We sell toys and small gadgets online under our own brand, and our customers ask for a first camera drone that fits in a coat pocket.
We need a foldable quadcopter camera drone for beginners, flown outdoors in dry weather with our existing 2.4 GHz remote and the customer's phone.

1. We expect to sell 200,000 a year. It is a cheap product, and cost decides between otherwise equal solutions.
2. Folded with battery and rotors on, it must fit in 150 x 110 x 65 mm. Open, with the rotors turning, it may be at most 320 mm in length or width.
3. It may weigh at most 130 g ready to fly.
4. It must fly for 0.16 h (just under 10 minutes) on a charge. In level flight at nominal battery voltage, full lift must be at least 1.2 times its weight.
5. The phone shows live 720p pictures at 30 m. The user can point the picture anywhere from level to straight down, and can also switch to a straight-down view in flight.
6. A child must be able to change the battery without tools and must not be able to insert it upside down. It charges within three hours from a 5 V USB supply, with the micro-USB lead that we already pack.
7. It must survive parcel handling and a 1.5 m drop. Broken rotors are a main cause of returns, so the customer must be able to repair them with a small screwdriver.
8. A blocked rotor must stop by itself, and the remote must be able to stop all rotors at once.
9. It should look like a bright orange sports car with working headlights, and be recognisable in a small web picture.
10. We will add clip-on rotor guards later. Give them something to grip.

**Design reasoning**

**What the limits mean for lift**

The pieces add up to about 113 g: body 31, four arms 40, battery 26, cameras and WiFi 10, flight board 4, screws 2. The first figure taken from this class, 100 g, is too kind, so I size lift with 113 g, or 1.11 N. Hover then needs 0.28 N per rotor on average.

The camera and trim put the centre of mass about 9 mm ahead of the rotors' middle. With 130 mm between front and rear rotors, the front pair carries (65 + 9)/130 = 57%, or 0.32 N each. That pair sets the lift reserve.

**Choosing the layout**

| Choice | Taken | Alternative, and why it loses |
|---|---|---|
| Rotor | 105 mm, geared | 55 mm, direct: ideal hover power rises by 105/55 = 1.9. The 15 W budget becomes 29 W, and 3.3 Wh lasts 0.12 h |
| Motor | lying in the arm | Upright in the pod: 16 can + 3.4 shaft + 2 walls = 21.4 mm, against 13.2. Two stacked pods lift the front hub's top from 48.4 to 64.8 mm, which leaves 0.2 mm under the 65 mm limit |
| Folded arms | two levels | One level, side by side: another 10.8 mm beam on each flank makes 119 mm, over 110 |
| Blades | hinged | Fixed 105 mm rotors on the folded arms reach 185 mm end to end, over 150 |
| Camera angle | set by hand, plus a fixed belly camera | A 3 g servo in the nose moves the centre of mass another 1.5 mm forward, and costs more |

The front arms fold rearward through 101° and the rear arms forward through 114°. The front arms' undersides lie at 31.2 mm above ground and the rear hubs' tops at 30.9 mm, so they pass by 0.3 mm as drawn. But 1.5° of rock at the eye lifts a rear arm's end by 1.9 mm, so they can catch: less play or more height between the levels must be worked out before release. The price is an order: lay the blades back, fold the rear arms, then the front ones.

**Turning a 105 mm rotor with a 7 mm motor**

A 7 x 16 mm brushed coreless motor gives 3.7 V / 6,283 rad/s = 0.59 mN m per ampere. Hover takes about 2.4 mN m, which direct drive would need 4.1 A for; the motor is rated at 1.6 A. A 9-tooth pinion on a 48-tooth crown gear turns the drive through a right angle and gives 5.33:1.

| Per rotor | Needed (estimate) | Motor through the gears, at 80% |
|---|---|---|
| Hover | 2.4 mN m | 0.95 A |
| Full throttle, 0.43 N lift | 3.7 mN m | 1.47 A |
| Current limit | – | 5 mN m at 2 A |

The 1.5 mm steel shaft runs in two bronze bushes. The upper one takes thrust both ways, between gear and hub, with 0.05 mm of float. That is less than the 0.08 mm that would close the mesh.

Vents above the can and slots below it let the downwash cool the motor.

**Arms that click and stay open**

Each arm's eye turns on a 5.4 mm post and is trapped between the body's shells. Lift acts parallel to the fold axis, so in a steady hover only the rotor's reaction, 5 mN m at most, tries to fold the arm. A moulded leaf, 1.15 mm thick, is pushed back 0.6 mm by the eye's rim and presses with an estimated 5 to 7 N. Its tooth drops into a notch at each end of the fold, at an estimated 50 mN m.

The eye has 0.25 mm of height to move in. With 0.1 mm of play round the post as well, an arm can rock by about 1.5°.

**Camera and video**

The camera head turns on two 4 mm trunnions, each with an O-ring squeezed by 0.2 mm. A head under 10 g, with its weight within 11 mm of the axis, needs less than 1.1 mN m; I expect about 20. Fins stop it at level and straight down. The WiFi aerial lies across the nose, 22 mm ahead of its board.

**A battery that goes in one way**

A loose pouch with a plug is cheaper, but a child would pull its wires and could puncture it. The 0.9 Ah cell therefore sits in a welded cartridge with its own charger. A 1 mm key underneath blocks it when upside down, and guides centre it before the contacts meet. The cell has 1.1 mm to swell.

**Pieces, materials and processes**

| Pieces | Material | Process and what it asks |
|---|---|---|
| Canopy, button | orange ABS | injection moulding; polished cavity for the canopy |
| Shell, deck, belly, trim, inserts, camera parts, battery case and lid, hubs, caps | ABS | injection moulding; walls near 1 mm, draft, windows under the detent teeth; side slides only for the shell's front wall and the grille |
| Four arms, four covers | ABS | injection moulding in left and right hands |
| Headlight lenses | clear PC | injection moulding |
| Blades, two hands | PP | injection moulding; bends in a knock |
| Pinion, crown gear | acetal | injection moulding; runs dry |
| Rotor shaft | 304 stainless steel | headed from drawn wire, knurled |
| Three circuit boards | FR4 | reflow soldering |

At 200,000 a year, moulds pay for every plastic piece. Motors, bushes, cell, camera modules, connectors, O-rings, LEDs and 40 screws are bought.

**Wiring**

Two 0.7 mm leads run from each motor through the hollow arm, round the pivot and out with a slack loop. The supply uses 1.4 mm leads and a 10 A connector for 8.5 A at most. The controller reads each motor's current, holds it to 2 A and stops a motor that is blocked. When the supply stays below 3.4 V for a second, it lands the drone by itself. The remote's stop command switches all four off.

**Assembly and repair**

1. Press gear and upper bush, pass the shaft through the arm and press on the hub. Add motor and cover.
2. Screw the camera unit to the lower shell, plug its ribbon into the belly unit and screw that on.
3. Set the rear arms on their posts, then the deck with the flight board, then the front arms.
4. Plug in the remaining leads and screw on the canopy from below.
5. Fit blades, caps and battery.

Two screws free a rotor's cap and both blades. The battery slides out of the tail. The hub is pressed on, so for a broken one we sell each arm complete, with motor, gears, hub and plugged leads. Four body screws and the two lamp plugs free the canopy. Any arm then lifts off its post once its own plug is undone, so three plugs in all. The rear arms clear the deck, which ends 14.6 mm from the middle there, while their eyes begin at 16 mm. Two more screws move the cap and blades to the new hub. We must still test that customers can do this with a small screwdriver.

Blades come in two hands that fit every hub, and all motor sockets are alike. Pits 0.2 mm deep therefore mark the upper sides of blades and arms: one dot for the clockwise rotors, front left and rear right, and two for the others. The flight board has the same dots printed beside its motor sockets. Neighbouring sockets differ, and the diagonal one lies over 55 mm from where an arm's leads come out, beyond the reach of their 37 mm.

**Check against the brief**

| Need | Verdict |
|---|---|
| 1. 200,000 a year, cheap | processes suit the volume; not costed yet, to be done before moulds are ordered |
| 2. Folded size | met: 130 x 97 x 56 mm, and 134 mm long at mid-tilt of the camera |
| 2. Open size | met: 285 mm wide, 235 mm long |
| 3. 130 g | met by estimate, 113 g; to be weighed |
| 4. 0.16 h | 3.33 Wh / 15 W = 0.22 h, so it uses 72% of the charge; to be tested with the landing from 3.4 V |
| 4. Lift 1.2 times | front pair 0.43/0.32 = 1.34 by estimate; to be tested |
| 5. Views | met: 0 to 90° by hand, plus the belly camera |
| 5. 720p at 30 m | modules give 720p; range to be tested |
| 6. Battery change | no tools; upside down, the key makes it 13.55 mm high, too much for the 13.05 mm mouth. Latch and plug forces have still to be worked out and tried with children |
| 6. Three-hour charge | 0.9 Ah / 0.5 A = 1.8 h plus the final taper; to be tested. The micro-USB B socket takes the packed lead |
| 7. 1.5 m drop | missed when it lands squarely on the front legs; other drops and parcel handling to be tested |
| 7. Rotor repair | met for blades; a broken hub takes a spare arm, six screws and three plugs, to be tested with customers |
| 8. Stopping | provided in the control; to be tested |
| 9. Look and lights | orange canopy and two LEDs provided; customers must be asked whether a small web picture shows them a sports car |
| 10. Guards | beads and ribs on every pod; grip to be tested |
| Outdoors, with our existing remote | not shown: the flight board's radio must be matched to the remote's protocol and stop command, then tested in wind and beside the WiFi |

**Weak spots**

- The drop carries 0.113 x 9.81 x 1.5 = 1.7 J. A front arm bears an estimated 10 N at its leg, and the camera head or belly touches the ground after 4 to 9 mm, depending on the camera's tilt, so the legs absorb little and an arm can break. The front legs must become separate soft pieces that buckle below 10 N, which costs a mould; drop tests must show that arms, belly and camera bear the rest. Their section, hardness and hold in the arm covers have still to be worked out and tried: a foot that grips the ground buckles at about eight times the load of one that slides.
- With the camera pointing down, its face is 6.3 mm above the ground, lower than the belly. At about 60° its front edge hangs lower still: the axis is 17 mm up and the edge reaches 12.6 mm from it, which leaves 4.4 mm. It can't be levelled in flight, so landings at both angles have to be tested on the soft legs.
- Near 3.2 V, lift falls roughly with voltage squared to 0.32 N, just what the front pair needs to hover. Below that the drone can pitch over and fall on someone, so the controller lands it from 3.4 V, where 0.43 x (3.4/3.7)² = 0.36 N leaves the front pair about 13% in hand. Full throttle pulls the voltage lower still, so tests must confirm the 3.4 V; this may shorten the flight.
- A wrong blade or plug still fits, and flips the drone at take-off. Packing, assembly and the customer must match the dots. This stays open: if trials show mix-ups, each hand needs its own plug and post size. The blade with the wider eye then also needs a thicker root, so that the other hub's cap can't close over it.

The soft legs and a safe gap between the folding arms must be finished, and legs, folding, dots, early landing and spare arms all tested, before release. The model below has neither the soft legs nor that gap yet.

design.py (build123d, millimetres) builds the pieces and their assembly, and ends with product, the parts list, where each made piece names the folder of its shop programs. Part 1 of 3:

FILE: design.py
"""Folding camera quadcopter. The nose points to -y, so the drone's left is +x."""

import functools
import math

from build123d import *


DRAFT, SHUT_OFF = 1.0, 3.2
WALL = 1.0
SIDES = (1, -1)
STANDING, HANGING = (Align.CENTER, Align.CENTER, Align.MIN), (Align.CENTER, Align.CENTER, Align.MAX)

# ---- Arms. An arm's origin is on its rotor's axis, level with its underside; +X points outward, and it folds toward +Y.
FRONT = dict(pivot=(21, -39), heading=-20, z=31.2, length=74, offset=2.5, fold=101, kink=-51.5, neck=-58.5, brow=-49, brow_end=-65, flare=-56,
             leaf=165, leaf_root=33.5, slit=210, lead_side=-1)  # the detent's leaf and the slit for the leads
REAR = dict(pivot=(22.5, 26), heading=30, z=13.7, length=72.5, offset=1.2, fold=114, kink=-44, neck=-49, brow=-47, brow_end=-52, flare=-60,
            leaf=150, leaf_root=11.3, slit=104, lead_side=1)  # the detent's leaf and the slit for the leads
BEAM_HALF, BEAM_H, BEAM_EDGE = 5.4, 12, 1.1
EYE_R, EYE_Z0, EYE_Z1 = 6.5, 2.4, 9.4
POD_R, POD_H, POD_EDGE = 9.5, 13.2, 1.9
BAND_SHIFT, BAND_H = 1.5, 5.2
LEG_AT, LEG_TWIST, LEG_TOP, LEG_TIP = (4.7, -1.1), 65, (5.6, 3.6), (3.3, 1.9)

# ---- Canopy
CANOPY_WALL = 1.0
CROWN_Y, CROWN_Z, ROOF_R = (-70, 42), (46.1, 60.4, 56.7, 53, 46.1), 84
SKIRT_Z = 20
# Corners of the facets on the left half; those without a height lie on the roof.
CORNERS = dict(
    tail_mid=(0, 34.5), tail=(12.8, 33.5), deck=(13, -8), waist=(18.6, -19.5), shoulder=(26.4, -28), valley=(19.6, -45), bonnet=(11.2, -61.5), bonnet_mid=(0, -65.3),
    hip=(18, 26, 45.2), lamp=(24.7, -56, 49.2), fender=(14.9, -69.6, 45.2), haunch=(27.3, -27.6, 44), gill=(27, -56, 42.4),
    nose_mid=(0, -81.6, 42.2), nose=(10.4, -76.9, 42.7), cheek=(12.9, -76.3, 42), brow=(17.3, -73.2, 42), wing=(22, -68.8, 42), flank=(24.2, -66.6, 40))
ROOF_EDGE = ("tail_mid", "tail", "deck", "waist", "shoulder", "valley", "bonnet", "bonnet_mid")
BONNET_STEP = (0.15, -0.25, -0.55)
FACETS = [("bonnet_mid step", "nose_mid", "nose", "bonnet step"), ("bonnet step", "nose", "cheek"), ("bonnet step", "cheek", "fender", "valley step"),
          ("valley step", "fender", "lamp", "shoulder"), ("lamp", "fender", "cheek", "brow"), ("lamp", "brow", "wing"), ("lamp", "wing", "flank", "gill"),
          ("shoulder", "lamp", "gill", "haunch"), ("waist", "shoulder", "haunch"), ("waist", "hip", "tail", "deck")]
RISERS = [("bonnet_mid", "bonnet_mid step", "bonnet step", "bonnet"), ("bonnet", "bonnet step", "valley step", "valley"), ("shoulder", "valley", "valley step")]
# The walls under the facets: the corners along the top, and how far each lies out (x, y) at the skirt's foot.
SKIRT = dict(nose_mid=(0, -0.6), nose=(0.2, -0.6), cheek=(0.3, -0.6), brow=(0.4, -0.5), wing=(0.5, -0.4), flank=(0.6, -0.3), gill=(0.6, 0), haunch=(0.5, 0.6),
             waist=(0.9, 0.6), hip=(1.8, 0.6), tail=(0.6, 2.6), tail_mid=(0, 1.9))
# How far the middle of a curved crease stands off its chord.
BOWS = {("bonnet_mid step", "nose_mid"): (0, -0.3, 0.8), ("bonnet step", "nose"): (0, -0.15, 0.35), ("bonnet step", "cheek"): (0, 0, 0.1),
        ("bonnet_mid step", "bonnet step"): (0, 0, 0.2), ("bonnet step", "valley step"): (0, 0, 0.55), ("valley step", "shoulder"): (0, 0, 0.55),
        ("valley step", "fender"): (0, -0.1, 0.4), ("fender", "lamp"): (0, -0.1, 0.6), ("shoulder", "lamp"): (0.5, 0, 1.1), ("lamp", "brow"): (-0.7, 0.3, 0.9),
        ("lamp", "wing"): (0.4, -0.1, 0.5), ("gill", "haunch"): (1.15, 0, 0.5), ("flank", "gill"): (0.25, 0, 0.2), ("haunch", "shoulder"): (0.1, 0, 0),
        ("lamp", "gill"): (0.35, 0, 0.2), ("waist", "hip"): (-0.1, 0, 0.8), ("gill foot", "haunch foot"): (1.15, 0, 0), ("flank foot", "gill foot"): (0.25, 0, 0)}
RIM = [(45, 24), (6, 24), (4.5, 33.6), (-16, 33.6), (-17.5, 42.6), (-30, 42.6), (-50.5, 41), (-52, 38.4), (-67, 38.4), (-69.5, 41.1), (-90, 41.1)]
LEDGE, LEDGE_AT, LEDGE_FALL = [(13.3, 19), (12.9, -7), (23, -13.5), (23, 14)], (13.7, -7, 52.2), (0.3, 0.135, 1)
SHOULDER = [(10, 7.5), (18.6, 7.5), (30.8, 18.5, 1.5), (30.4, 26, 5), (24.5, 37, 3), (10, 37)]
SHOULDER_ROOF, SHOULDER_FALL, SHOULDER_BACK = [(12, 41.9), (25, 34.8), (33, 26)], 0.13, (30, 37, 35)
SCOOP, SCOOP_FLOOR = [(20.8, 15.5), (25.2, 17.5), (24.4, 26), (20.8, 26)], 30.6
SCOOP_RIB = (21.5, 32.2)

# ---- Lower shell
TUB_HALF, TUB_FRONT, TUB_TAIL, TUB_FLOOR, TUB_TOP, TUB_EDGE = 19, -51, 36.6, 10, 32.3, 2.5
SILL = [(10, 19.6), (28.8, 19.6, 5.5), (28.8, 31, 4), (25.5, 36.4, 2), (10, 36.4)]

# ---- Nose trim: its outline at three heights, from the middle outward
TRIM_FOOT, TRIM_LIP, TRIM_TOP = 33.5, 35.6, 41.3
TRIM_LOW = [(0, -81.8), (10.3, -77.9), (13.3, -78.4), (19.8, -73.6), (23, -68.5), (24, -59), (24, -51.5)]
TRIM_MID = [(0, -82.8), (10.5, -78.9), (13.6, -79.6), (21.5, -75.6), (24.9, -70), (25.9, -59), (25.9, -51.5)]
TRIM_HIGH = [(0, -81.4), (10.3, -76.8), (12.8, -76.2), (17.3, -73), (22.6, -67.6), (25.4, -59), (25.6, -51.5)]

# ---- Camera. The head's origin is on its tilt axis.
TILT_AT = (0, -68, 17)
HEAD = [(10.2, -7.1, 1.2), (10.6, 4.8, 1), (13, 12.4, 1), (10.1, 15.8, 1)]
HEAD_FACE, HEAD_BACK, BARREL_R, BARREL_END = -10.7, 6.5, 5.2, 16
CHEEK_X, CHEEK_R, CHEEK_BACK = (16.6, 22.5), 5.6, 17.1

FACE_POCKETS = ([(-9.1, -5.9), (9.1, -5.9), (9.4, 4), (0, 6.3), (-9.4, 4)], [(0.6, 7.4), (9.7, 5.2), (11.8, 12.2), (9.5, 14.7), (0.6, 14.7)])
FACE_DEPTH, MOCK_LENS_AT = 2, (6.6, 10.7)
TRUNNION_D, TRUNNION_PLAY, HEAD_WALL, HEAD_SCREW_X, HEAD_DOWEL = 4, 0.2, 1.2, 7.8, (6.5, 8.4)
RING_X, RING_CORD, RING_SQUEEZE = 12.7, 1, 0.2  # O-ring 4 x 1
RIBBON_Z = -4.2  # low in the head's back, where the tilt hardly draws on the ribbon
STOP_FIN, BRACKET_SCREW, BRACKET_PEG_X = (0.6, 3.7), (6, 7.2), 14
FRONT_WALL_INSIDE = TUB_FRONT + WALL + 0.18  # at the height of those screws
MODULE_SIDE, MODULE_BARREL, MODULE_LENS, MODULE_SHOULDER = 8, 6, 4, 4.1  # 8 x 8 camera module

# ---- Details of the canopy
BUTTON_AT, BUTTON_R, BUTTON_PLAY, BUTTON_TRAVEL = (0, -15.4), 4, 0.2, 0.25
BUTTON_GUIDE = 6  # the collar is so long that the stem stays on the switch's key when the button cocks
BUTTON_TAIL = (2.7, 6.2, 0.5)  # the seam runs out in two tails: how far aside, how far back, how wide
BUTTON_FLOAT = 0.4  # the gap over its flange, so that no tolerance keeps the switch pressed
LAMP_WINDOW = [(24.2, -57.8), (23.1, -57.8), (19.7, -64.6), (16.9, -74.5), (21.4, -71), (23.2, -63.5)]
LENS_FLANGE = [(23.6, -57.8), (21.8, -57.8), (18.4, -63.8), (17.8, -66), (21.5, -66), (22.6, -63)]
LENS_UNDERSIDE = [(-65.5, 41.1), (-65.2, 43.3), (-55, 46.7)]  # the LED shines into its step
FINS = [((0, -39.4), (0, -64.2)), ((7, -39.4), (10.5, -60.4))]
FIN_WIDTH, FIN_HEIGHT = (1.1, 2), 0.7
HORSESHOE = [(0, -2.6), (3.2, -2.6), (6.6, 3), (4.4, 28), (2.7, 28), (3.4, 4.2), (0, 4.2)]
STRIP = [(14.1, 13), (13.8, -6), (16.7, -8), (15.4, 13.8)]
INSERT_PLAY = 0.06

# ---- Nose trim
GRILLE, GRILLE_BACK = [(20.6, 36.2), (16.4, 42)], [(0, -77.6), (17, -71.4), (22, -70.6)]
SLAT, SLAT_Z = [(0, -80.6), (13.5, -74.9), (13.5, -72.3), (0, -77)], (37.9, 38.9)
LOW_SLAT, VANE = [(6.5, -78.6), (10.5, -77), (10.5, -73.3), (6.5, -74.7)], (13.7, -75.4)
TRIM_ROOM = [(0, -76.3), (16.6, -70.2), (20, -69.3), (22.4, -65), (23.4, -59), (23.6, -45)]
TRIM_SCREW, LED_AT = (15, -57.5), (20.4, -58.5, 42.4)

# ---- Details of the arms
VENT_X, VENT_Y, VENT = (-12.6, -18.2, -23.8), 2.8, (3.8, 1.2)
BEAD_AT, GUARD_RIB_ANGLE, GUARD_RIB = (-10.6, 6.1), 38, (2.2, 1.9)  # the beads and ribs that a blade guard clips over
POD_DISH_R, POD_DISH, POD_VENT_R = 6.9, 0.6, 6.1
POST_D, EYE_BORE, EYE_HUB, EYE_TRACK = 5.4, 5.6, 7.4, 5.1
EYE_RIBS, EYE_WEB = {32: 1.7, 84: 3.6}, 1.6  # the ribs' directions to each side with the room for the leads under them, and their width
# Fold detent: a leaf stands beside each eye, and its tooth drops into a notch at both ends of the fold. It bends square to the drag on it,
# so that the arm clicks at about 50 mN m either way.
LEAF, TOOTH_H, TOOTH_LIFT = (1.15, 6.4, 9.5), 1.8, 0.6  # thickness, width, height; how far the rim pushes it back
TOOTH_PRELOAD = (0.3, 0.06)  # how far the open and the folded notch push it back; the leaf is drawn unbent
STOP_H = 2.8
# The front cradle stands between the pod's screws, ahead of the front saddle, so that the clamp doesn't tip the pinion into the mesh.
CRADLE_X, SADDLE_X, COVER_SCREW_X, COVER_PLAY = (-9.9, -21), (-11.5, -23.5), -30.5, 0.1
POD_SCREW, EAR_R, CLAMP_GAP = (-10.6, 5.3), 1.9, 0.1  # the bosses round the motor end short, so that the cover's saddles squeeze it
OUTLET_X, OUTLET = (-14.2, -17.5, -20.8), (2, 5)  # the downwash passes the motor and leaves through the cover
PILOT_ARCS, PILOT_H, PILOT_PLAY, COVER_SEATS = ((25, 150), (-150, -47)), 6.4, 0.02, (38, -62)  # the cover's pilot in the pod lines the two bushes up
HOOK_Z, HOOK_BARB, HOOK_ARC, HOOK_SPRING = 3.1, 0.5, (-50, 11), (0.9, 1.7, 4.1)  # the hook sits on a spring along the cover's rim: thickness, underside, top

# ---- Rotor drive: the motor lies in the arm, and its pinion drives a crown gear in the pod
MOTOR_D, MOTOR_LENGTH, MOTOR_SHAFT, MOTOR_X, MOTOR_Z = 7, 16, 1, -9, 6  # 716 coreless motor
MODULE, PINION_TEETH, CROWN_TEETH, PINION_SHIFT, BACKLASH = 0.3, 9, 48, 0.35, 0.1
RATIO = CROWN_TEETH / PINION_TEETH
PINION_X, PINION_WIDTH, CROWN_R, CROWN_TIP, CROWN_ROOT, CROWN_WEB = -8.6, 3, (7, 7.95), 1.2, 1.85, 0.85
SHAFT_D, SHAFT_END, SHAFT_Z, PRESS, PINION_PRESS, HUB_PRESS = 1.5, 1.3, (1.3, 16), 0.04, 0.03, 0.02
BUSH_D, BUSH_LENGTH, BUSH_FLANGE, BUSH_SEATS = 3, 2.3, (4, 0.4), (3.3, POD_H - POD_DISH)
# The upper bush takes the thrust both ways, between gear and hub. The hub is pressed on against a shim, so the rotor floats by less than the 0.08 that would close the mesh.
END_FLOAT = (0.02, 0.03)  # under and over the bush
GEAR_HUB_Z, HUB_FOOT = (4, BUSH_SEATS[1] - BUSH_LENGTH - END_FLOAT[0]), BUSH_SEATS[1] + BUSH_FLANGE[1] + END_FLOAT[1]
HUB_Z, HUB_PLATE, HUB_GAP, HUB_CAP, HUB_WIDTH, CAP_RING, BLADE_PIVOT, BLADE_POST = 13.6, 1, 1.5, 1.1, 6.4, (1.7, 2.3), 5, 3
HUB_BOSS, HUB_STOP, GATE_FLAT = 3.2, 1.45, 0.15  # the stop clears the blade's gate by 0.5
BLADE_EYE, BLADE_ROOT, BLADE_EDGE, BLADE_SWING = 6.4, 1.4, 0.35, 107.7  # the root's 0.1 of play leaves the pitch true to 1 degree
# Distance from the pivot, chord, pitch angle, camber, thickness, rise
BLADE = [(3.6, 4.6, 0, 0, BLADE_ROOT - 0.04, 0), (7, 7.4, 14, 0.25, 1.3, 0.1), (11.5, 11.8, 19, 0.6, 1.15, 0.2), (17, 14, 18, 0.85, 1.05, 0.2),
         (26, 13.8, 15.5, 0.85, 1, 0.2), (36, 12.4, 13.5, 0.7, 0.9, 0.2), (44, 10.2, 12.5, 0.55, 0.85, 0.2), (47.5, 7.4, 12, 0.4, 0.8, 0.2)]
AEROFOIL = [(-0.85, 0.6), (-0.45, 0.75), (0, 0.93), (0.45, 1), (0.85, 0.78)]  # along the chord from its middle, and the share of the thickness there
BLADE_WALL = 0.74  # no thinner up to its nose and the taper of its trailing edge, so that it fills
DOT, ARM_DOTS = (1.6, 0.2), (-35, -38)  # width and depth; one dot marks blades and arms of clockwise rotors, two dots the others

# ---- Inside the body
BIG_SCREW, SMALL_SCREW, FLAT_SCREW = (1.7, 6), (1.4, 4), (1.4, 4)
BIG_PILOT, BIG_CLEAR, SMALL_PILOT, SMALL_CLEAR = 1.3, 2, 1.1, 1.7
TOWER_AT, DECK_TOP, FOOT_AT = (12.5, -45.2), 33.5, (7, 30.5)
BAY_HALF, BAY_FLOOR, RAIL_X, KEY_X, KEY = 13.55, 19.5, 11.6, -8, 1  # a key under the cartridge refuses it upside down
PACK_HALF, PACK_Y, PACK_Z, PACK_LEAD_IN, GRIP_Y, GRIP_HALF, GRIP_END = 13.3, (-28.5, 47.5), (19.6, 31.1), 0.7, (37.6, 40.5), 14.6, 11
CELL, CELL_Y, PROTECTION, BULKHEAD_Y = (24, 48, 9), -21.5, (22, 3, 6), (29.8, 30.8)  # the pouch, and the protection board folded over its tabs
CELL_STRIP = 0.4  # the cell's two leads are tinned copper strips 3 x 0.15 in sleeves, which leave the pouch an eighth of its thickness to swell
LATCH_HALF, LATCH_ROOT, LATCH_TIP, LATCH_BARB, LATCH_PAD, LATCH_RANGE = 8, 25.5, 45.4, (35.05, 0.8), (43.5, 2.2), 7  # barb and pad: where, and how proud
LATCH_TRAVEL, LATCH_UNDER = 2.2, PACK_Z[0] - 0.2  # at the pad, until a post on the tongue meets the charger board; the tongue's underside
CHARGER_HALF, CHARGER_Y, CHARGER_Z, CHARGER_RAIL, USB_Y = 12.1, (30.9, 46.4), 27.7, 10, 47
CHARGER_PADS, CHARGE_LAMP_AT = (3.6, 32.4), (6.8, 43)
GUIDE_PLAY, GUIDE_LENGTH, GUIDE_Z = 0.06, 8, 28
PLUG_HALF, PLUG_FLANGE, PLUG_Z, BLADE_PITCH = 5, (1.2, 1), 25.9, 5
HEADER_FLANGE_Y, SOCKET_FLANGE_Y = -2.8, 1.25  # from the face where the two meet
BOARD_HALF, BOARD_Y, BOARD_Z, BOARD_T = 15, (-31, 13), 36.5, 0.8
BOARD_SCREWS, BOARD_PEGS = [(12.2, -17.5), (-12.2, 1)], [(-12.2, -17.5), (12.2, 1)]
BOARD_PROP = (5.3, -29.6)  # under the row of small sockets
SUPPLY_LANE = 3.2  # the supply leads pass under the board between that prop and the link socket's pins
MOTOR_SOCKETS = {"front": (10.6, -23), "rear": (10.6, 9)}
LAMP_SOCKET, LINK_SOCKET, SUPPLY_PADS, AERIAL_AT, BAROMETER_AT = (9.6, -28.3), (0, -28.3), (2.3, -22.5), (0, 11), (8, -11)
SWITCH_H, SOCKET, PICO_H, SH_SOCKET, FPC_SOCKET = 2.5, (5.9, 4.5, 8), 5.7, (6, 6.25, 2.9), (17.4, 4.4, 2)  # JST PH, PicoBlade and JST SH with their plugs in
HATCH_HALF, HATCH_Y, BELLY_SCREW_Y, BELLY_CAMERA_Y = 10.6, (-42.6, 20.1), (-45.5, 23.5), -37.1
WIFI_HALF, WIFI_Y, WIFI_Z, WIFI_SCREWS = 10, (-27, 19.5), 13.4, [(7.6, 17.3), (-7.6, -7.1)]
RIBBON_SOCKET_Y, WIFI_LINK_AT, COAX_SOCKET_AT, COAX_SOCKET = (-23.5, -13.1), (5.9, 12), (-7.9, 2.3), (3, 3, 2.4)  # U.FL with its plug on
AERIAL_D, AERIAL_LENGTH, WIFI_AERIAL_AT, AERIAL_SADDLE_X = 0.8, 31, (-49.22, 13), 7  # across the nose, 20 mm clear of board and cell


# ---- Shapes that many pieces use
def both_sides(half):
    """A closed outline from its left half."""
    return [*half, *((-p[0], *p[1:]) for p in reversed(half) if p[0])]


def flipped(outline, side):
    return [(side * p[0], *p[1:]) for p in outline]


def rect(x0, x1, y0, y1, r=0):
    return [(x0, y0, r), (x1, y0, r), (x1, y1, r), (x0, y1, r)]


def polar(r, degrees, about=(0, 0)):
    return about[0] + r * math.cos(math.radians(degrees)), about[1] + r * math.sin(math.radians(degrees))


def figure(outline, inset=0.0):
    """A face in XY through corners (x, y) or (x, y, radius), with every side moved in by inset."""
    if sum(a[0] * b[1] - a[1] * b[0] for a, b in zip(outline, [*outline[1:], outline[0]])) < 0:
        outline = outline[::-1]
    spots, runs = [Vector(p[0], p[1]) for p in outline], []
    for k, p in enumerate(spots):
        come, go = (p - spots[k - 1]).normalized(), (spots[(k + 1) % len(spots)] - p).normalized()
        turn = math.atan2(come.cross(go).Z, come.dot(go))
        p += Vector(-come.Y - go.Y, come.X + go.X) * (inset / (1 + come.dot(go)))
        r = outline[k][2] if len(outline[k]) > 2 else 0
        r = max(r - math.copysign(1, turn) * inset, 0.3) if r else 0
        reach = r * math.tan(abs(turn) / 2)
        runs.append((p - come * reach, p + (go - come).normalized() * (r / math.cos(turn / 2) - r), p + go * reach) if r else (p,))
    edges = []
    for run, after in zip(runs, [*runs[1:], runs[0]]):
        if len(run) > 1:
            edges.append(Edge.make_three_point_arc(*run))
        edges.append(Edge.make_line(run[-1], after[0]))
    return Face(Wire(edges))


def prism(outline, wide, narrow, draft=DRAFT, inset=0.0, on=Plane.XY):
    """An outline drawn at the height wide and extruded to the height narrow, with draft."""
    face = figure(outline, inset).moved(Pos(0, 0, wide))
    way = Vector(0, 0, narrow - wide)
    if face.normal_at().dot(way) < 0:
        face = -face
    return (Solid.extrude_taper(face, way, draft) if draft else Solid.extrude(face, way)).moved(on.location)


def across(profile, half=60):
    """A profile in (y, z), extruded across the whole drone."""
    return prism(profile, -half, half, 0, on=Plane.YZ)


def along(profile, half=100):
    """A profile in (x, z), extruded along y."""
    return prism(profile, -half, half, 0, on=Plane.XZ)


def pin(at, d, wide, narrow, draft=0.6, on=Plane.XY):
    """A round boss or hole, d across at the height wide."""
    h, base = abs(narrow - wide), Plane((*at, wide), z_dir=(0, 0, narrow - wide))
    solid = Solid.make_cone(d / 2, d / 2 - h * math.tan(math.radians(draft)), h, base) if draft else Solid.make_cylinder(d / 2, h, base)
    return solid.moved(on.location)


def boss(at, d, end, root, on=Plane.XY):
    """A round boss or hole, d across at its narrow end."""
    return pin(at, d + 2 * abs(root - end) * math.tan(math.radians(0.6)), root, end, on=on)


def dot(x, y, z, pitch=0):
    """A pit in a surface that rises toward +y by the pitch. Its flanks lean enough to leave the mould on a pitched blade."""
    (d, deep), lean = DOT, 25
    return pin((0, 0), d + 2 * deep * math.tan(math.radians(lean)), deep, -deep, lean, Plane((x, y, z), z_dir=(0, *polar(1, pitch + 90))))


def rib(x0, x1, y0, y1, end, root, on=Plane.XY, draft=0.55):
    """A rib or slot with these sizes at its narrow end."""
    return prism(rect(x0, x1, y0, y1), root, end, draft, -abs(root - end) * math.tan(math.radians(draft)), on)


def block(x0, x1, y0, y1, z0, z1):
    return Solid.make_box(x1 - x0, y1 - y0, z1 - z0, Plane((x0, y0, z0)))


def cut(*tools):
    """Takes the tools out of the part that is being built."""
    add(list(tools), mode=Mode.SUBTRACT)


def turned(profile, angle=360):
    """A profile in (r, z), revolved about Z."""
    return Solid.revolve(figure(profile).moved(Plane.XZ.location), angle, Axis.Z)


def one(shape):
    return max(shape.solids(), key=lambda s: s.volume)


def pair(solid):
    return [solid, solid.mirror(Plane.YZ)]


# ---- The skin. Each body takes a depth: 0 gives the outside, a wall's thickness the room within.
def roof_z(x, y, depth=0.0):
    s, n = (y - CROWN_Y[0]) / (CROWN_Y[1] - CROWN_Y[0]), len(CROWN_Z) - 1
    return sum(math.comb(n, k) * s ** k * (1 - s) ** (n - k) * z for k, z in enumerate(CROWN_Z)) - x * x / (2 * ROOF_R) - 1.05 * depth


def roof_face(depth, half=32):
    sag, step = half * half / (2 * ROOF_R), (CROWN_Y[1] - CROWN_Y[0]) / (len(CROWN_Z) - 1)
    return Face.make_bezier_surface([[(x, CROWN_Y[0] + k * step, z + lift - 1.05 * depth) for k, z in enumerate(CROWN_Z)] for x, lift in ((-half, -sag), (0, sag), (half, -sag))])


def under_roof(depth):
    return Solid.extrude(roof_face(depth), (0, 0, -30))


def poles(curve):
    """The five Bezier poles of a crease, from its points at even steps."""
    a, b, c, d, e = (curve(k / 4) for k in range(5))
    return [a, (a * -13 + b * 48 - c * 36 + d * 16 - e * 3) / 12, ((a + e) * 13 - (b + d) * 64 + c * 120) / 18, (e * -13 + d * 48 - c * 36 + b * 16 - a * 3) / 12, e]


def patch(top, bottom, left, right):
    """The surface that spans four creases."""
    mix = lambda p, q, k: p + (q - p) * (k / 4)
    return Face.make_bezier_surface([[mix(top[i], bottom[i], j) + mix(left[j], right[j], i) - mix(mix(top[0], top[4], i), mix(bottom[0], bottom[4], i), j) for i in range(5)] for j in range(5)])


@functools.cache
def canopy_hull(depth):
    """The roof, the facets of nose and fenders and the skirts, sewn into one solid."""
    key = lambda name, side: (name, 1 if "_mid" in name else side)
    ring = lambda loop: zip(loop, [*loop[1:], loop[0]])
    sided = lambda facets: [[key(name, side) for name in facet] for side in SIDES for facet in facets]
    spots = {name: Vector(*c) if len(c) > 2 else Vector(*c, roof_z(*c)) for name, c in CORNERS.items()}
    spots |= {name + " foot": Vector(spots[name].X + dx, spots[name].Y + dy, SKIRT_Z) for name, (dx, dy) in SKIRT.items()}
    walls = [(a, a + " foot", b + " foot", b) for a, b in zip(SKIRT, list(SKIRT)[1:])]
    at = {}
    for name, p in spots.items():  # each corner moves in by the depth from all the facets that meet there
        loops = [[spots[n.removesuffix(" step")] for n in f] for f in FACETS + walls if name in f or name + " step" in f]
        normals = [sum((a.cross(b) for a, b in ring(loop)), Vector()).normalized() for loop in loops]
        if name in ROOF_EDGE:
            normals.append(Vector(p.X / ROOF_R, roof_z(p.X, p.Y - 0.5) - roof_z(p.X, p.Y + 0.5), 1).normalized())
        shift = Vector()
        for _ in range(12):
            shift -= sum((n * (n.dot(shift) + depth) for n in normals), Vector()) / len(normals)
            shift.X *= "_mid" not in name
        x, y, z = p + shift
        z = roof_z(x, y, depth) if name in ROOF_EDGE else SKIRT_Z - depth if "foot" in name else z
        for side in SIDES:
            at[key(name, side)] = Vector(side * x, y, z)
            at[key(name + " step", side)] = Vector(side * (x + BONNET_STEP[0] * bool(x)), y + BONNET_STEP[1], z + BONNET_STEP[2])

    def crease(a, b):
        chord = lambda s: at[a] + (at[b] - at[a]) * s
        if a[0] in ROOF_EDGE and b[0] in ROOF_EDGE:
            return poles(lambda s: Vector(chord(s).X, chord(s).Y, roof_z(chord(s).X, chord(s).Y, depth)))
        x, y, z = BOWS.get((a[0], b[0])) or BOWS.get((b[0], a[0])) or (0, 0, 0)
        return poles(lambda s: chord(s) + Vector(x * min(a[1], b[1]), y, z) * (4 * s * (1 - s)))

    roof = (roof_face(depth) & prism(both_sides([tuple(at[n, 1])[:2] for n in ROOF_EDGE]), 0, 80, 0)).faces()[0]
    feet = [key(n + " foot", 1) for n in SKIRT] + [key(n + " foot", -1) for n in list(SKIRT)[-2:0:-1]]
    sole = Face(Wire([Edge.make_bezier(*crease(a, b)) for a, b in ring(feet)]))
    faces = [patch(crease(a, d), crease(b, c), crease(a, b), crease(d, c)) for a, b, c, d in ((*loop, loop[0])[:4] for loop in sided(FACETS + RISERS + walls))]
    return Solid(Shell([roof, sole, *faces])).fix()


def ledge_plane(depth=0.0):
    return Plane(LEDGE_AT, x_dir=(1, 0, -LEDGE_FALL[0]), z_dir=LEDGE_FALL).offset(-depth)


@functools.cache
def canopy_body(depth):
    """The hull less its two ledges, with the shoulders over the rear arms and their scoops."""
    ledge = prism(LEDGE, 60, 40, inset=-depth - 0.15).split(ledge_plane(depth), Keep.TOP)
    (x0, z0), (x1, z1), (x2, z2) = SHOULDER_ROOF
    arch = Wire([Edge.make_three_point_arc((x0, 0, z0 - depth), (x1 - 0.6 * depth, 0, z1 - 0.8 * depth), (x2 - 1.15 * depth, 0, z2)),
                 *Wire.make_polygon([(x2 - 1.15 * depth, 0, z2), (x2, 0, 0), (x0, 0, 0), (x0, 0, z0 - depth)], close=False).edges()])
    y, z, lean = SHOULDER_BACK
    back = Plane((0, y, z), z_dir=(0, *polar(1, lean))).offset(-depth)
    shoulder = one(prism(SHOULDER, SKIRT_Z + 1, 45, 2, depth) & Solid.extrude(Face(arch), (0, 50, -50 * SHOULDER_FALL))).split(back, Keep.BOTTOM)
    shoulder = one(shoulder - prism(SCOOP, 41, SCOOP_FLOOR - depth, 2, -depth - 0.2))
    return one((canopy_hull(depth) - pair(ledge)) + pair(shoulder))


def below_rim(lift=0.0):
    return across([*((y, z + lift) for y, z in RIM), (RIM[-1][0], 0), (RIM[0][0], 0)])


def pivot_of(arm):
    return -arm["length"], arm["offset"]


def beam_outline(arm):
    (u, v), h = pivot_of(arm), BEAM_HALF
    return [(-3.5, -8.6), (-12, -h, 12), (arm["flare"], -h, 20), (u + 1.2, v - EYE_R + 0.2), (u + 2.2, v + EYE_R - 0.5), (arm["flare"] - 4, h, 14), (-12, h, 12), (-3.5, 8.6)]


def arm_floor(arm, lift=0.0):
    """All that lies under the arm: its underside rises to the eye."""
    return along([(30, lift), (arm["kink"], lift), (arm["neck"], EYE_Z0 + lift), (-100, EYE_Z0 + lift), (-100, -50), (30, -50)])


@functools.cache
def arm_body(rear, depth):
    """Beam, pod and eye; it runs on below the underside."""
    arm = REAR if rear else FRONT
    neck = EYE_Z1 - depth - 0.15
    top = along([(5, BEAM_H - depth), (arm["brow"], BEAM_H - depth, 4), (arm["brow_end"], neck, 4), (-100, neck), (-100, -9), (5, -9)])
    beam = one(prism(beam_outline(arm), -1, BEAM_H + 1, inset=depth - 0.02) & top)
    if not depth:
        beam = beam.fillet(BEAM_EDGE, [e for e in beam.edges() if min(v.Z for v in e.vertices()) > neck - 0.1 and abs((e % 0.5).X) > 0.5])
    r = POD_R - depth
    pod = turned([(0, -1), (r + 0.05, -1), (r - 0.2, POD_H - depth - POD_DISH * bool(depth), POD_EDGE - depth), (0, POD_H - depth - POD_DISH * bool(depth))])
    return one(beam + [pod, pin((BAND_SHIFT, 0), 2 * r + 0.2, -1, BAND_H - depth, DRAFT), pin(pivot_of(arm), 2 * (EYE_R - depth) + 0.1, -1, EYE_Z1 - depth)])


def leg_body(depth, top):
    place = Plane.XY.location * Pos(LEG_AT) * Rot(0, 0, LEG_TWIST)
    rows = ((LEG_TOP, top), (LEG_TIP, depth - FRONT["z"]))
    return Solid.make_loft([Wire([Edge.make_ellipse(a - depth, b - depth)]).moved(place * Pos(0, 0, z)) for (a, b), z in rows], ruled=True)


@functools.cache
def tub_body(depth):
    """The lower shell with the two sills that the rear arms turn on."""
    hull = prism(rect(-TUB_HALF, TUB_HALF, TUB_FRONT, TUB_TAIL, 3), TUB_TOP + 1, TUB_FLOOR + depth, inset=depth)
    hull = hull.fillet(TUB_EDGE - depth, hull.edges().group_by(Axis.Z)[0])
    sill = prism(SILL, REAR["z"] + EYE_Z0 - 0.15 + 3 * bool(depth), TUB_FLOOR + 0.6 + depth, inset=depth)
    sill = sill.fillet(1.4 - depth, sill.edges().group_by(Axis.Z)[0])
    return one(hull + pair(sill))


def trim_body():
    rows = ((TRIM_LOW, TRIM_FOOT), (TRIM_MID, TRIM_LIP), (TRIM_HIGH, TRIM_TOP))
    return Solid.make_loft([Wire.make_polygon([(x, y, z) for x, y in both_sides(half)]) for half, z in rows], ruled=True)


def head_body(depth, end):
    """One half of the camera head, from the tilt axis to the face or the back."""
    half = prism(both_sides(HEAD), 0, -end + math.copysign(depth, end), inset=depth, on=Plane.XZ)
    if end > 0:
        half = half.split(Plane((0, 1, 15.8), z_dir=(0, 1, 1)).offset(-depth), Keep.BOTTOM)
    return half


def cheek_profile():
    """In (y, z) about the tilt axis."""
    return [(-CHEEK_R, -CHEEK_R + 0.1, 5.2), (-CHEEK_R, CHEEK_R, 5.2), (CHEEK_BACK - 4, CHEEK_R + 0.8), (CHEEK_BACK - 1, 10), (CHEEK_BACK, 10.1), (CHEEK_BACK, -CHEEK_R - 0.3)]


def arm_place(arm, side):
    heading = arm["heading"] if side > 0 else 180 - arm["heading"]
    u, v = pivot_of(arm)
    return Pos(side * arm["pivot"][0], arm["pivot"][1], arm["z"]) * Rot(0, 0, heading) * Pos(-u, -v * hand_of(arm, side))


def hand_of(arm, side):
    """1 where the arm folds anticlockwise, -1 for its mirror image."""
    return side if arm is FRONT else -side


# ---- Arms
def at_pivot(arm, r, degrees):
    return polar(r, degrees, pivot_of(arm))


def sector(about, r0, r1, a0, a1, z0, z1):
    return turned([(r0, z0), (r1, z0), (r1, z1), (r0, z1)], a1 - a0).moved(Pos(about) * Rot(0, 0, a0))


def lead_slit(arm):
    """The motor's leads slip in through the slit in the eye's rim, and leave by the slot in its roof."""
    slot = turned([(EYE_HUB / 2 + 0.2, 0), (EYE_R - WALL - 0.1, 0), (EYE_R - WALL - 0.2, EYE_Z1 + 1), (EYE_HUB / 2 + 0.3, EYE_Z1 + 1)], 22).moved(Rot(0, 0, -11))
    slit = rib(EYE_R - 1.8, EYE_R + 1, -0.45, 0.45, EYE_Z1 + 0.3, 0, draft=SHUT_OFF)
    return [tool.moved(Pos(pivot_of(arm)) * Rot(0, 0, arm["slit"])) for tool in (slot, slit)]


def vee(tip, back, half):
    """A tooth or notch on the x axis, with 45 degree flanks and a round tip."""
    corner = tip - 0.3 * (math.sqrt(2) - 1)
    return [(back, -half), (corner + half, -half), (corner, 0, 0.3), (corner + half, half), (back, half)]


def rim_radius(z):
    return EYE_R + 0.05 - (z + 1) * math.tan(math.radians(0.6))


def track_top(arm):
    """How high on the eye the detent's tooth rides."""
    return arm["leaf_root"] + LEAF[2] - arm["z"]


def tooth_tip(arm):
    return rim_radius(track_top(arm)) - TOOTH_LIFT


def notch_angles(arm):
    """Open and folded. The open notch lies past its stop by more than the eye's play."""
    facing = hand_of(arm, 1) * (arm["leaf"] - arm["heading"]) % 360
    past_open, past_folded = (math.degrees((preload + 0.05) / tooth_tip(arm)) for preload in TOOTH_PRELOAD)
    return facing + past_open, facing - arm["fold"] - past_folded


def eye_notches(arm):
    over = BEAM_H + 1 - track_top(arm) + TOOTH_H / 2
    notch = prism(vee(tooth_tip(arm) - 0.05, EYE_R + 1, 1.2), BEAM_H + 1, 0, 0.55, -over * math.tan(math.radians(0.55)))
    return [notch.moved(Pos(pivot_of(arm)) * Rot(0, 0, a)) for a in notch_angles(arm)]


def pod_bore(z):
    return POD_R - WALL + 0.05 - 0.25 * (z + 1) / (POD_H - POD_DISH)


def guard_rib(low, high):
    bar = prism(rect(-GUARD_RIB[1] / 2, GUARD_RIB[1] / 2, -GUARD_RIB[0] / 2, GUARD_RIB[0] / 2, 0.6), low, high, 0.7)
    return bar.fillet(0.35, bar.edges().group_by(Axis.Z)[-1])


def hook_gap():
    """Under the hook's spring the cover's rim is cut back."""
    inside, (a0, a1) = POD_R - WALL - COVER_PLAY - HOOK_SPRING[0], HOOK_ARC
    return turned([(inside - 0.14, -1), (12, -1), (12, HOOK_SPRING[1]), (inside + 0.04, HOOK_SPRING[1])], a1 - a0 + 4).moved(Pos(BAND_SHIFT, 0) * Rot(0, 0, a0))


def hook_window():
    """The cover's hook looks out here."""
    return rib(POD_R + 0.1, 13, -1.8, 1.8, HOOK_Z - 0.05, BAND_H + 1, draft=SHUT_OFF)


def cover_screws(arm):
    return [(COVER_SCREW_X, 0), (arm["kink"] + 3.6, 0)]


def pod_screws():
    return [(POD_SCREW[0], side * POD_SCREW[1]) for side in SIDES]


def ear_notches():
    """In the arm's walls, for the ears of its cover."""
    x, half = POD_SCREW[0], EAR_R + COVER_PLAY
    return [rib(x - half, x + half, *sorted((side * 3.2, side * 9)), WALL + CLAMP_GAP, -1, draft=SHUT_OFF) for side in SIDES]


def can_seat(d, x0, x1):
    return pin((0, MOTOR_Z), d, x0, x1, 0, Plane.YZ)


@functools.cache
def arm_shell(rear, dots=1):
    arm = REAR if rear else FRONT
    pivot, roof, notches = pivot_of(arm), BEAM_H - WALL / 2, notch_angles(arm)
    with BuildPart() as inner:  # all that hangs from the roof
        add([rib(x - 0.45, x + 0.45, -6, 6, WALL, roof) for x in CRADLE_X])
        cut(can_seat(MOTOR_D - PRESS, MOTOR_X, -24), prism(rect(-24, MOTOR_X, -3.55, 3.55), 0, MOTOR_Z + 0.15, 0.7))
        add(rib(MOTOR_X - MOTOR_LENGTH - 1.1, MOTOR_X - MOTOR_LENGTH - 0.1, -1.5, 1.5, MOTOR_Z + 1.6, roof))
        add([boss(at, 3.2, z, roof) for at, z in zip(cover_screws(arm), (2.3 + CLAMP_GAP, 2.3))] + [boss(at, 3.1, WALL, roof) for at in pod_screws()])
        add(turned([(EYE_TRACK + 0.05, 0), (7, 0), (7, roof), (EYE_TRACK - 0.07, roof)], notches[0] - notches[1] + 36).moved(Pos(pivot) * Rot(0, 0, notches[1] - 18)))
        add(rib(arm["neck"] - 4, arm["neck"] - 3, *sorted(pivot[1] - arm["lead_side"] * y for y in (2, 13)), EYE_Z0 + WALL, roof))
        add([rib(8.7, 12, -0.5, 0.5, WALL, BAND_H - 0.6).moved(Rot(0, 0, a)) for a in COVER_SEATS])
        for a, room in EYE_RIBS.items():
            add([rib(3, 12, -EYE_WEB / 2, EYE_WEB / 2, EYE_Z0 + room if side == arm["lead_side"] else 0, roof).moved(Pos(pivot) * Rot(0, 0, side * a)) for side in SIDES])
        add([rib(3, 7, -0.7, 0.7, 0, roof).moved(Pos(pivot) * Rot(0, 0, a)) for a in (*notches, sum(notches) / 2)])
        add([boss((0, 0), 5, BUSH_SEATS[1] - BUSH_LENGTH + 0.2, POD_H), boss(pivot, EYE_HUB, 0, roof)])
        add(arm_body(rear, WALL / 2), mode=Mode.INTERSECT)
    with BuildPart() as shell:
        add(arm_body(rear, 0))
        for side in SIDES:
            at = (BEAD_AT[0], side * BEAD_AT[1])
            add([turned([(0, -1), (1.5, -1), (1.42, 3.3, 0.3), (0, 3.3)]).moved(Pos(at)), guard_rib(3, 10.4).moved(Pos(at) * Rot(0, 0, 90))])
            add(guard_rib(BAND_H - 0.5, 9.6).moved(Rot(0, 0, side * GUARD_RIB_ANGLE) * Pos(POD_R, 0)))
        cut(arm_body(rear, WALL))
        add(inner.part)
        if track_top(arm) > EYE_Z1:  # a collar carries the track up to the tooth
            low, high = EYE_Z1 - 0.5, track_top(arm)
            collar = turned([(EYE_TRACK - 0.15, low), (rim_radius(low) - 0.01, low), (rim_radius(high), high), (EYE_TRACK - 0.1, high)], notches[0] - notches[1] + 20)
            add(collar.moved(Pos(pivot) * Rot(0, 0, notches[1] - 12)))
        cut(arm_floor(arm), *eye_notches(arm), *lead_slit(arm), pin(pivot, EYE_BORE + 0.04, 0, BEAM_H), pin((0, 0), BUSH_D, 0, POD_H + 1, 0))
        cut(pin(pivot, EYE_BORE + 0.8, EYE_Z0 - 0.1, EYE_Z0 + 0.5, 45), pin((0, 0), BUSH_D + 0.8, BUSH_SEATS[1] + 0.1, BUSH_SEATS[1] - 0.4, 45))
        cut(*ear_notches())
        cut(*(pin(at, SMALL_PILOT, 2, 7, 0) for at in cover_screws(arm)), *(pin(at, SMALL_PILOT, 0, 5, 0) for at in pod_screws()))
        cut(*(prism(rect(x - VENT[0] / 2, x + VENT[0] / 2, y - VENT[1] / 2, y + VENT[1] / 2, 0.3), BEAM_H + 1, BEAM_H - WALL - 0.3, 0) for x in VENT_X for y in (VENT_Y, -VENT_Y)))
        cut(pin((0, 0), 2 * POD_DISH_R + 1.6, POD_H + POD_DISH, POD_H - POD_DISH, 25))
        cut(*(sector((0, 0), POD_VENT_R - 0.5, POD_VENT_R + 0.5, a - 14, a + 14, POD_H - 2.3, POD_H + 1) for a in (50, 130, 230, 310)))
        cut(hook_window(), *(dot(x, 0, BEAM_H) for x in ARM_DOTS[:dots]))
    return one(shell.part)

@functools.cache
def arm_cover(rear):
    arm = REAR if rear else FRONT
    inset = WALL + COVER_PLAY + 0.04
    r = POD_R + 0.07 - inset
    with BuildPart() as cover:
        add([prism(beam_outline(arm), -1, 5, 0, inset), pin((0, 0), 2 * r - 0.1, -1, 5, 0), pin((BAND_SHIFT, 0), 2 * r, -1, 5, 0)])
        add([prism(rect(x - EAR_R, x + EAR_R, *sorted((y / 2, y + math.copysign(EAR_R, y))), EAR_R - 0.4), -1, 5, 0) for x, y in pod_screws()])
        add(arm_floor(arm, WALL), mode=Mode.INTERSECT)
        cut(arm_floor(arm), block(-100, pivot_of(arm)[0] + EYE_R + 4, -20, 20, -5, 10))
        add([boss((0, 0), 5, BUSH_SEATS[0], 0.5), *(boss(at, 4.8, 2.3, 0.5) for at in cover_screws(arm))])
        add([rib(x - 0.6, x + 0.6, -3, 3, 3.5, 0.5) for x in SADDLE_X])
        cut(can_seat(MOTOR_D, MOTOR_X, -26))
        add(rib(MOTOR_X + 0.1, MOTOR_X + 1.1, -2, 2, 3.6, 0.5))
        cut(*(prism(rect(x - OUTLET[0] / 2, x + OUTLET[0] / 2, -OUTLET[1] / 2, OUTLET[1] / 2, 0.5), -1, 2, 0) for x in OUTLET_X))
        foot, top = (pod_bore(z) - PILOT_PLAY for z in (WALL, PILOT_H))
        pilot = [(foot - 1.1, 0), (foot, 0), (foot, WALL), (top + 0.01, PILOT_H - 0.5), (top - 0.3, PILOT_H), (foot - 1.02, PILOT_H)]
        add([turned(pilot, a1 - a0).moved(Rot(0, 0, a0)) for a0, a1 in PILOT_ARCS])
        (thick, under, over), (a0, a1) = HOOK_SPRING, HOOK_ARC
        spring = turned([(r - thick - 0.03, 0.5), (r, 0.5), (r - 0.01, over), (r - thick, over)], a1 - a0 + 12).moved(Rot(0, 0, a0 - 12))
        barb = turned([(r - 0.3, HOOK_Z), (r + HOOK_BARB, HOOK_Z), (r + HOOK_BARB, HOOK_Z + 0.2), (r - 0.05, over), (r - 0.3, over)], 2 * a1 - 2).moved(Rot(0, 0, 1 - a1))
        add([part.moved(Pos(BAND_SHIFT, 0)) for part in (spring, barb)])
        cut(hook_gap())
        if not rear:
            add(leg_body(0, 0.5))
            cut(leg_body(1.35, 1.1))
        cut(pin((0, 0), BUSH_D, WALL, 5, 0), pin((0, 0), BUSH_D + 0.8, BUSH_SEATS[0] + 0.1, BUSH_SEATS[0] - 0.5, 45))
        cut(*(hole for at in cover_screws(arm) for hole in (pin(at, SMALL_CLEAR, -1, 3, 0), pin(at, 3, -0.1, 1.3))))
        cut(*(turned([(0, -0.1), (1.35, -0.1), (0.75, 0.5), (0.75, 2), (0, 2)]).moved(Pos(at)) for at in pod_screws()))
    return one(cover.part)


def mirrored(shape, plane=Plane.XZ):
    with BuildPart() as other:
        add(shape.mirror(plane))
    return other.part


def make_front_left_arm():
    return arm_shell(False)


def make_front_right_arm():
    return mirrored(arm_shell(False, 2))


def make_rear_right_arm():
    return arm_shell(True)


def make_rear_left_arm():
    return mirrored(arm_shell(True, 2))


def make_front_left_arm_cover():
    return arm_cover(False)


def make_front_right_arm_cover():
    return mirrored(arm_cover(False))


def make_rear_right_arm_cover():
    return arm_cover(True)


def make_rear_left_arm_cover():
    return mirrored(arm_cover(True))


def seen_from_body(arm, point):
    """Where a point, given about the pivot of the left arm, lies in the body when the arm is open."""
    p = Vector(point[0], hand_of(arm, 1) * point[1]).rotate(Axis.Z, arm["heading"])
    return arm["pivot"][0] + p.X, arm["pivot"][1] + p.Y


def leaf_place(arm):
    """At the foot of the left leaf, on the arm's pivot, with +X toward the leaf."""
    return Pos(*arm["pivot"], arm["leaf_root"]) * Rot(0, 0, arm["leaf"])


def leaf_face(arm):
    return tooth_tip(arm) + TOOTH_LIFT + 0.4


def detent_leaf(arm):
    (thick, wide, high), face = LEAF, leaf_face(arm)
    tooth = prism(vee(tooth_tip(arm), face + 0.5, 1.15), high - TOOTH_H, high, 0)
    return one(rib(face, face + thick, -wide / 2, wide / 2, high, -0.6) + tooth).moved(leaf_place(arm))


def tooth_window(arm):
    """The mould reaches up through it to the tooth's underside."""
    face, top = leaf_face(arm), LEAF[2] - TOOTH_H
    rows = ((-2.5, face - 1.75, face + 0.09, 1.8, 1.3), (top, face - 1.15, face - 0.01, 1.2, 0.7))
    outlines = [figure([(x0, -half, r), (x1, -half), (x1, half), (x0, half, r)]).outer_wire().moved(Pos(0, 0, z)) for z, x0, x1, half, r in rows]
    return Solid.make_loft(outlines, ruled=True).moved(leaf_place(arm))


def open_stop(arm, reach, wall, root):
    """The wedge between the open arm's flank and the wall at that y. Folded, the arm lies against the body."""
    near, far = (Vector(*beam_outline(arm)[k][:2]) - Vector(*pivot_of(arm)) for k in (3, 2))
    way, low = (far - near).normalized(), arm["z"] + EYE_Z0
    a, b = (seen_from_body(arm, tuple(near + way * s + way.rotate(Axis.Z, 90) * 0.03)) for s in (2, reach))
    return prism([a, b, (b[0] - 0.6, wall), (a[0] - 2.4, wall)], root, low + STOP_H, 0.55, (root - low) * math.tan(math.radians(0.55)))


# ---- Rotor drive
def involute(angle):
    return math.tan(angle) - angle


def pinion_half_angle(r):
    """Half the angle that a tooth of the pinion takes up at the radius r."""
    pressure, pitch_r = math.radians(20), MODULE * PINION_TEETH / 2
    thick = MODULE * (math.pi / 2 + 2 * PINION_SHIFT * math.tan(pressure))
    return thick / (2 * pitch_r) + involute(pressure) - involute(math.acos(min(pitch_r * math.cos(pressure) / r, 1)))


def make_pinion():
    pitch_r, step = MODULE * PINION_TEETH / 2, 360 / PINION_TEETH
    root, tip, base = pitch_r - MODULE * (1.25 - PINION_SHIFT), pitch_r + MODULE * (0.85 + PINION_SHIFT), pitch_r * math.cos(math.radians(20)) + 0.01
    flank = [(r, math.degrees(pinion_half_angle(r))) for r in (root, base, (base + tip) / 2, tip)]
    with BuildPart() as pinion:
        with BuildSketch():
            with BuildLine():
                for k in range(PINION_TEETH):
                    rising, falling = ([polar(r, k * step + way * a) for r, a in flank] for way in (-1, 1))
                    for side in (rising, falling):
                        Line(side[0], side[1])
                        ThreePointArc(*side[1:])
                    Line(rising[-1], falling[-1])
                    Line(falling[0], polar(root, (k + 1) * step - flank[0][1]))
            make_face()
            Circle((MOTOR_SHAFT - PINION_PRESS) / 2, mode=Mode.SUBTRACT)
        extrude(amount=PINION_WIDTH)
    return pinion.part


def crown_section(r):
    """A tooth of the crown gear across the radius r: the rack that the pinion rolls on there."""
    rolling = r / RATIO
    slope = math.tan(math.acos(MODULE * PINION_TEETH / 2 * math.cos(math.radians(20)) / rolling))
    half = rolling * (math.pi / PINION_TEETH - pinion_half_angle(rolling)) - BACKLASH / 2
    corners = [(half + (z - rolling) * slope, MOTOR_Z + z) for z in (CROWN_TIP, CROWN_ROOT - 0.1)]
    corners.append((corners[-1][0], MOTOR_Z + CROWN_ROOT + 0.1))
    return Wire.make_polygon([(r, y, z) for y, z in both_sides(corners)])


def make_crown_gear():
    (low, high), under = GEAR_HUB_Z, MOTOR_Z + CROWN_ROOT
    with BuildPart() as gear:
        with BuildSketch(Plane.XZ):
            bore, rim = (SHAFT_D - PRESS) / 2, CROWN_R[1] + 0.05
            Polygon((bore + 0.2, low), (1.65, low), (1.72, under), (rim, under), (rim, under + CROWN_WEB), (1.7, under + CROWN_WEB), (1.65, high),
                    (bore + 0.2, high), (bore, high - 0.3), (bore, low + 0.3), align=None)
        revolve(axis=Axis.Z)
        tooth = Solid.make_loft([crown_section(r) for r in CROWN_R], ruled=True)
        with PolarLocations(0, CROWN_TEETH, 180 / CROWN_TEETH):
            add(tooth)
        with PolarLocations(4.3, 4, 45):
            Cylinder(1.5, 2 * high, mode=Mode.SUBTRACT)
    return gear.part


def shaft_profile():
    """In (r, z). The hub's end is reduced, so that its knurl passes the bush."""
    (low, high), r, end = SHAFT_Z, SHAFT_D / 2, SHAFT_END / 2
    return [(0, low), (r - 0.2, low), (r, low + 0.2), (r, HUB_FOOT), (end, HUB_FOOT + 0.2), (end, high - 0.2), (end - 0.2, high), (0, high)]


def make_rotor_shaft():
    # Knurled under gear and hub, 0.1 over the diameter; drawn plain
    with BuildPart() as shaft:
        with BuildSketch(Plane.XZ):
            Polygon(*shaft_profile(), align=None)
        revolve(axis=Axis.Z)
    return shaft.part


def make_rotor_hub():
    top = HUB_Z + HUB_PLATE + HUB_GAP
    with BuildPart() as hub:
        with BuildSketch(Plane.XY.offset(HUB_Z)):
            SlotCenterToCenter(2 * BLADE_PIVOT, HUB_WIDTH)
        extrude(amount=HUB_PLATE)
        with BuildSketch(Plane.XY.offset(HUB_FOOT)):
            with GridLocations(2 * BLADE_PIVOT, 0, 2, 1):
                Circle(BLADE_POST / 2)
        extrude(amount=top - HUB_FOOT)
        add([pin((0, 0), HUB_BOSS, HUB_FOOT, HUB_Z + HUB_PLATE, 0), block(-HUB_STOP, HUB_STOP, -HUB_WIDTH / 2, HUB_WIDTH / 2, HUB_Z, top)])
        with Locations((0, 0, top)):
            Hole((SHAFT_END - HUB_PRESS) / 2)
            with GridLocations(2 * BLADE_PIVOT, 0, 2, 1):
                Hole(SMALL_PILOT / 2)
        cut(pin((0, 0), SHAFT_END + 0.8, HUB_FOOT - 0.1, HUB_FOOT + 0.4, 45))
    return hub.part


def make_hub_cap():
    under = HUB_Z + HUB_PLATE + HUB_GAP
    with BuildPart() as cap:
        with BuildSketch(Plane.XY.offset(under)):
            SlotCenterToCenter(2 * BLADE_PIVOT, HUB_WIDTH)
        extrude(amount=HUB_CAP)
        fillet(cap.edges().group_by(Axis.Z)[-1], 0.4)
        with Locations((0, 0, under + HUB_CAP)):
            Hole(1)
            with GridLocations(2 * BLADE_PIVOT, 0, 2, 1):
                CounterSinkHole(0.75, 1.25, counter_sink_angle=90)
        with BuildSketch(Plane.XY.offset(under + HUB_CAP)):
            Circle(CAP_RING[1])
            Circle(CAP_RING[0], mode=Mode.SUBTRACT)
        extrude(amount=-0.15, mode=Mode.SUBTRACT)
    return cap.part


def blade_line(row, across, lift=0.0):
    """A point of a section: across runs from -1 at the trailing edge to 1 at the leading edge."""
    x, chord, pitch, camber, _, rise = row
    y, z = polar(across * chord / 2, pitch)
    return x, y, z + camber * (0.67 - across * across) + rise + lift


def blade_section(row):
    """A cambered aerofoil with a round nose and a thin trailing edge; the root is flat."""
    thickness = [(-1, BLADE_EDGE), *((s, max(share * row[4], BLADE_WALL)) for s, share in AEROFOIL), (1, BLADE_EDGE)]
    upper, lower = ([blade_line(row, s, way * (t if row[2] else row[4]) / 2) for s, t in thickness] for way in (1, -1))
    skins = [Edge.make_spline(side, parameters=[math.asin(0.5 + 0.49 * s) for s, _ in thickness]) for side in (upper, lower)]
    return Wire([skins[0], Edge.make_line(upper[-1], lower[-1]), skins[1], Edge.make_line(lower[0], upper[0])])


@functools.cache
def make_anticlockwise_blade(dots=2):
    with BuildPart() as blade:
        with BuildSketch():
            Circle(BLADE_EYE / 2)
            Rectangle(BLADE[0][0] + 0.1, BLADE[0][1] + 0.1, align=(Align.MIN, Align.CENTER))
            Circle(BLADE_POST / 2 + 0.1, mode=Mode.SUBTRACT)
            with Locations((GATE_FLAT - BLADE_EYE / 2, 0)):
                Rectangle(1, BLADE_EYE, align=(Align.MAX, Align.CENTER), mode=Mode.SUBTRACT)
        extrude(amount=BLADE_ROOT / 2, both=True)
        add(Solid.make_loft([blade_section(row) for row in BLADE]))
        cut(*(dot(*blade_line(row, 0, max(AEROFOIL[2][1] * row[4], BLADE_WALL) / 2), row[2]) for row in BLADE[2:2 + dots]))
    return blade.part


def make_clockwise_blade():
    return mirrored(make_anticlockwise_blade(1))


# ---- Canopy and what is set into it
def fin_outline(ends):
    (x0, y0), (x1, y1) = ends
    return [(x0 - FIN_WIDTH[0] / 2, y0), (x0 + FIN_WIDTH[0] / 2, y0), (x1 + FIN_WIDTH[1] / 2, y1), (x1 - FIN_WIDTH[1] / 2, y1)]


def all_fins():
    return [FINS[0], *(flipped(FINS[1], side) for side in SIDES)]


def horseshoe_outline():
    return both_sides(HORSESHOE[1:-1])


def window(outline, play=0.0, low=40):
    return prism(outline, low, 60, 0, -play)


def make_power_button():
    """Its origin is on top of its flange, which the canopy's collar traps; a key keeps it from turning."""
    reach, top = roof_z(*BUTTON_AT) - BUTTON_GUIDE - (BOARD_Z + BOARD_T + SWITCH_H), BUTTON_GUIDE + 0.1
    with BuildPart() as button:
        add(turned([(0, -reach), (0.95, -reach), (1.1, top - 1.3), (BUTTON_R - 1.2, top - 1.3), (BUTTON_R - 1.1, -1.1), (BUTTON_R + 1, -1.1), (BUTTON_R + 1, 0),
                    (BUTTON_R + 0.03, 0), (BUTTON_R - 0.03, top, 0.4), (0, top)]))
        add(block(-0.55, 0.55, BUTTON_R - 0.5, BUTTON_R + 0.9, -0.5, 1.4))
        cut(sector((0, 0), 2.1, 2.7, -60, 240, top - 0.2, top + 1), block(-0.3, 0.3, -3, 0.5, top - 0.2, top + 1))
    return button.part


def battery_mouth():
    return rib(-BAY_HALF, BAY_HALF, 30, 60, TUB_TOP, 15, draft=SHUT_OFF)


@functools.cache
def make_canopy():
    front_eye, rear_eye = (arm["z"] + EYE_Z1 + 0.15 for arm in (FRONT, REAR))
    collar = roof_z(*BUTTON_AT) - BUTTON_GUIDE + BUTTON_FLOAT
    with BuildPart() as posts:
        add(boss(FRONT["pivot"], EYE_HUB + 0.1, front_eye, 57))
        cut(pin(FRONT["pivot"], POST_D + 0.15, front_eye - 0.1, 50), pin(FRONT["pivot"], POST_D + 1, front_eye - 0.1, front_eye + 0.5, 45))
        add([boss(TOWER_AT, 3.5, DECK_TOP, 57), boss(TRIM_SCREW, 3.5, TRIM_FOOT + WALL, 57), boss(REAR["pivot"], 3.8, rear_eye, 36)])
        add([rib(-3.5, 3.5, -0.5, 0.5, rear_eye, 36).moved(Pos(REAR["pivot"]) * Rot(0, 0, a)) for a in (0, 90)])
        cut(*(pin(at, BIG_PILOT + 0.08, z - 1, z + 5.7) for at, z in ((TOWER_AT, DECK_TOP), (TRIM_SCREW, TRIM_FOOT + WALL), (REAR["pivot"], rear_eye))))
        mirror(about=Plane.YZ)
        add(boss(BUTTON_AT, 2 * (BUTTON_R + BUTTON_PLAY + 1.1), collar, 57))
    with BuildPart() as canopy:
        add(canopy_body(0))
        cut(below_rim(), canopy_body(CANOPY_WALL))
        add([one(post & canopy_body(CANOPY_WALL / 2)) for post in posts.solids()])
        cut(battery_mouth(), pin(BUTTON_AT, 2 * (BUTTON_R + BUTTON_PLAY) + 0.06, collar - 1, 57), block(-0.75, 0.75, BUTTON_AT[1], BUTTON_AT[1] + 6, collar - 1, collar + 1.55))
        cut(*(window(fin_outline(ends), INSERT_PLAY, 46) for ends in all_fins()), window(horseshoe_outline(), INSERT_PLAY))
        cut(*pair(window(STRIP, INSERT_PLAY, 45)), *pair(window(LAMP_WINDOW, INSERT_PLAY, 37)))
        (aside, back, wide), y = BUTTON_TAIL, BUTTON_AT[1]
        cut(*pair(one(window(rect(aside - wide / 2, aside + wide / 2, y + BUTTON_R / 2, y + back), low=50) - under_roof(0.15))))
        add(pair(rib(SCOOP[0][0] - 0.6, SCOOP[1][0] + 0.2, SCOOP_RIB[0] - 0.55, SCOOP_RIB[0] + 0.55, SCOOP_RIB[1], SCOOP_FLOOR - 0.4)))
    return one(canopy.part)


def fin_section(ends, s):
    (x0, y0), (x1, y1) = ends
    x, y, half = x0 + (x1 - x0) * s, y0 + (y1 - y0) * s, (FIN_WIDTH[0] + (FIN_WIDTH[1] - FIN_WIDTH[0]) * s) / 2
    return Wire.make_polygon([(x + dx, y, roof_z(x, y) + dz) for dx, dz in both_sides([(half, -2), (half, 0.1), (half / 3, FIN_HEIGHT)])])
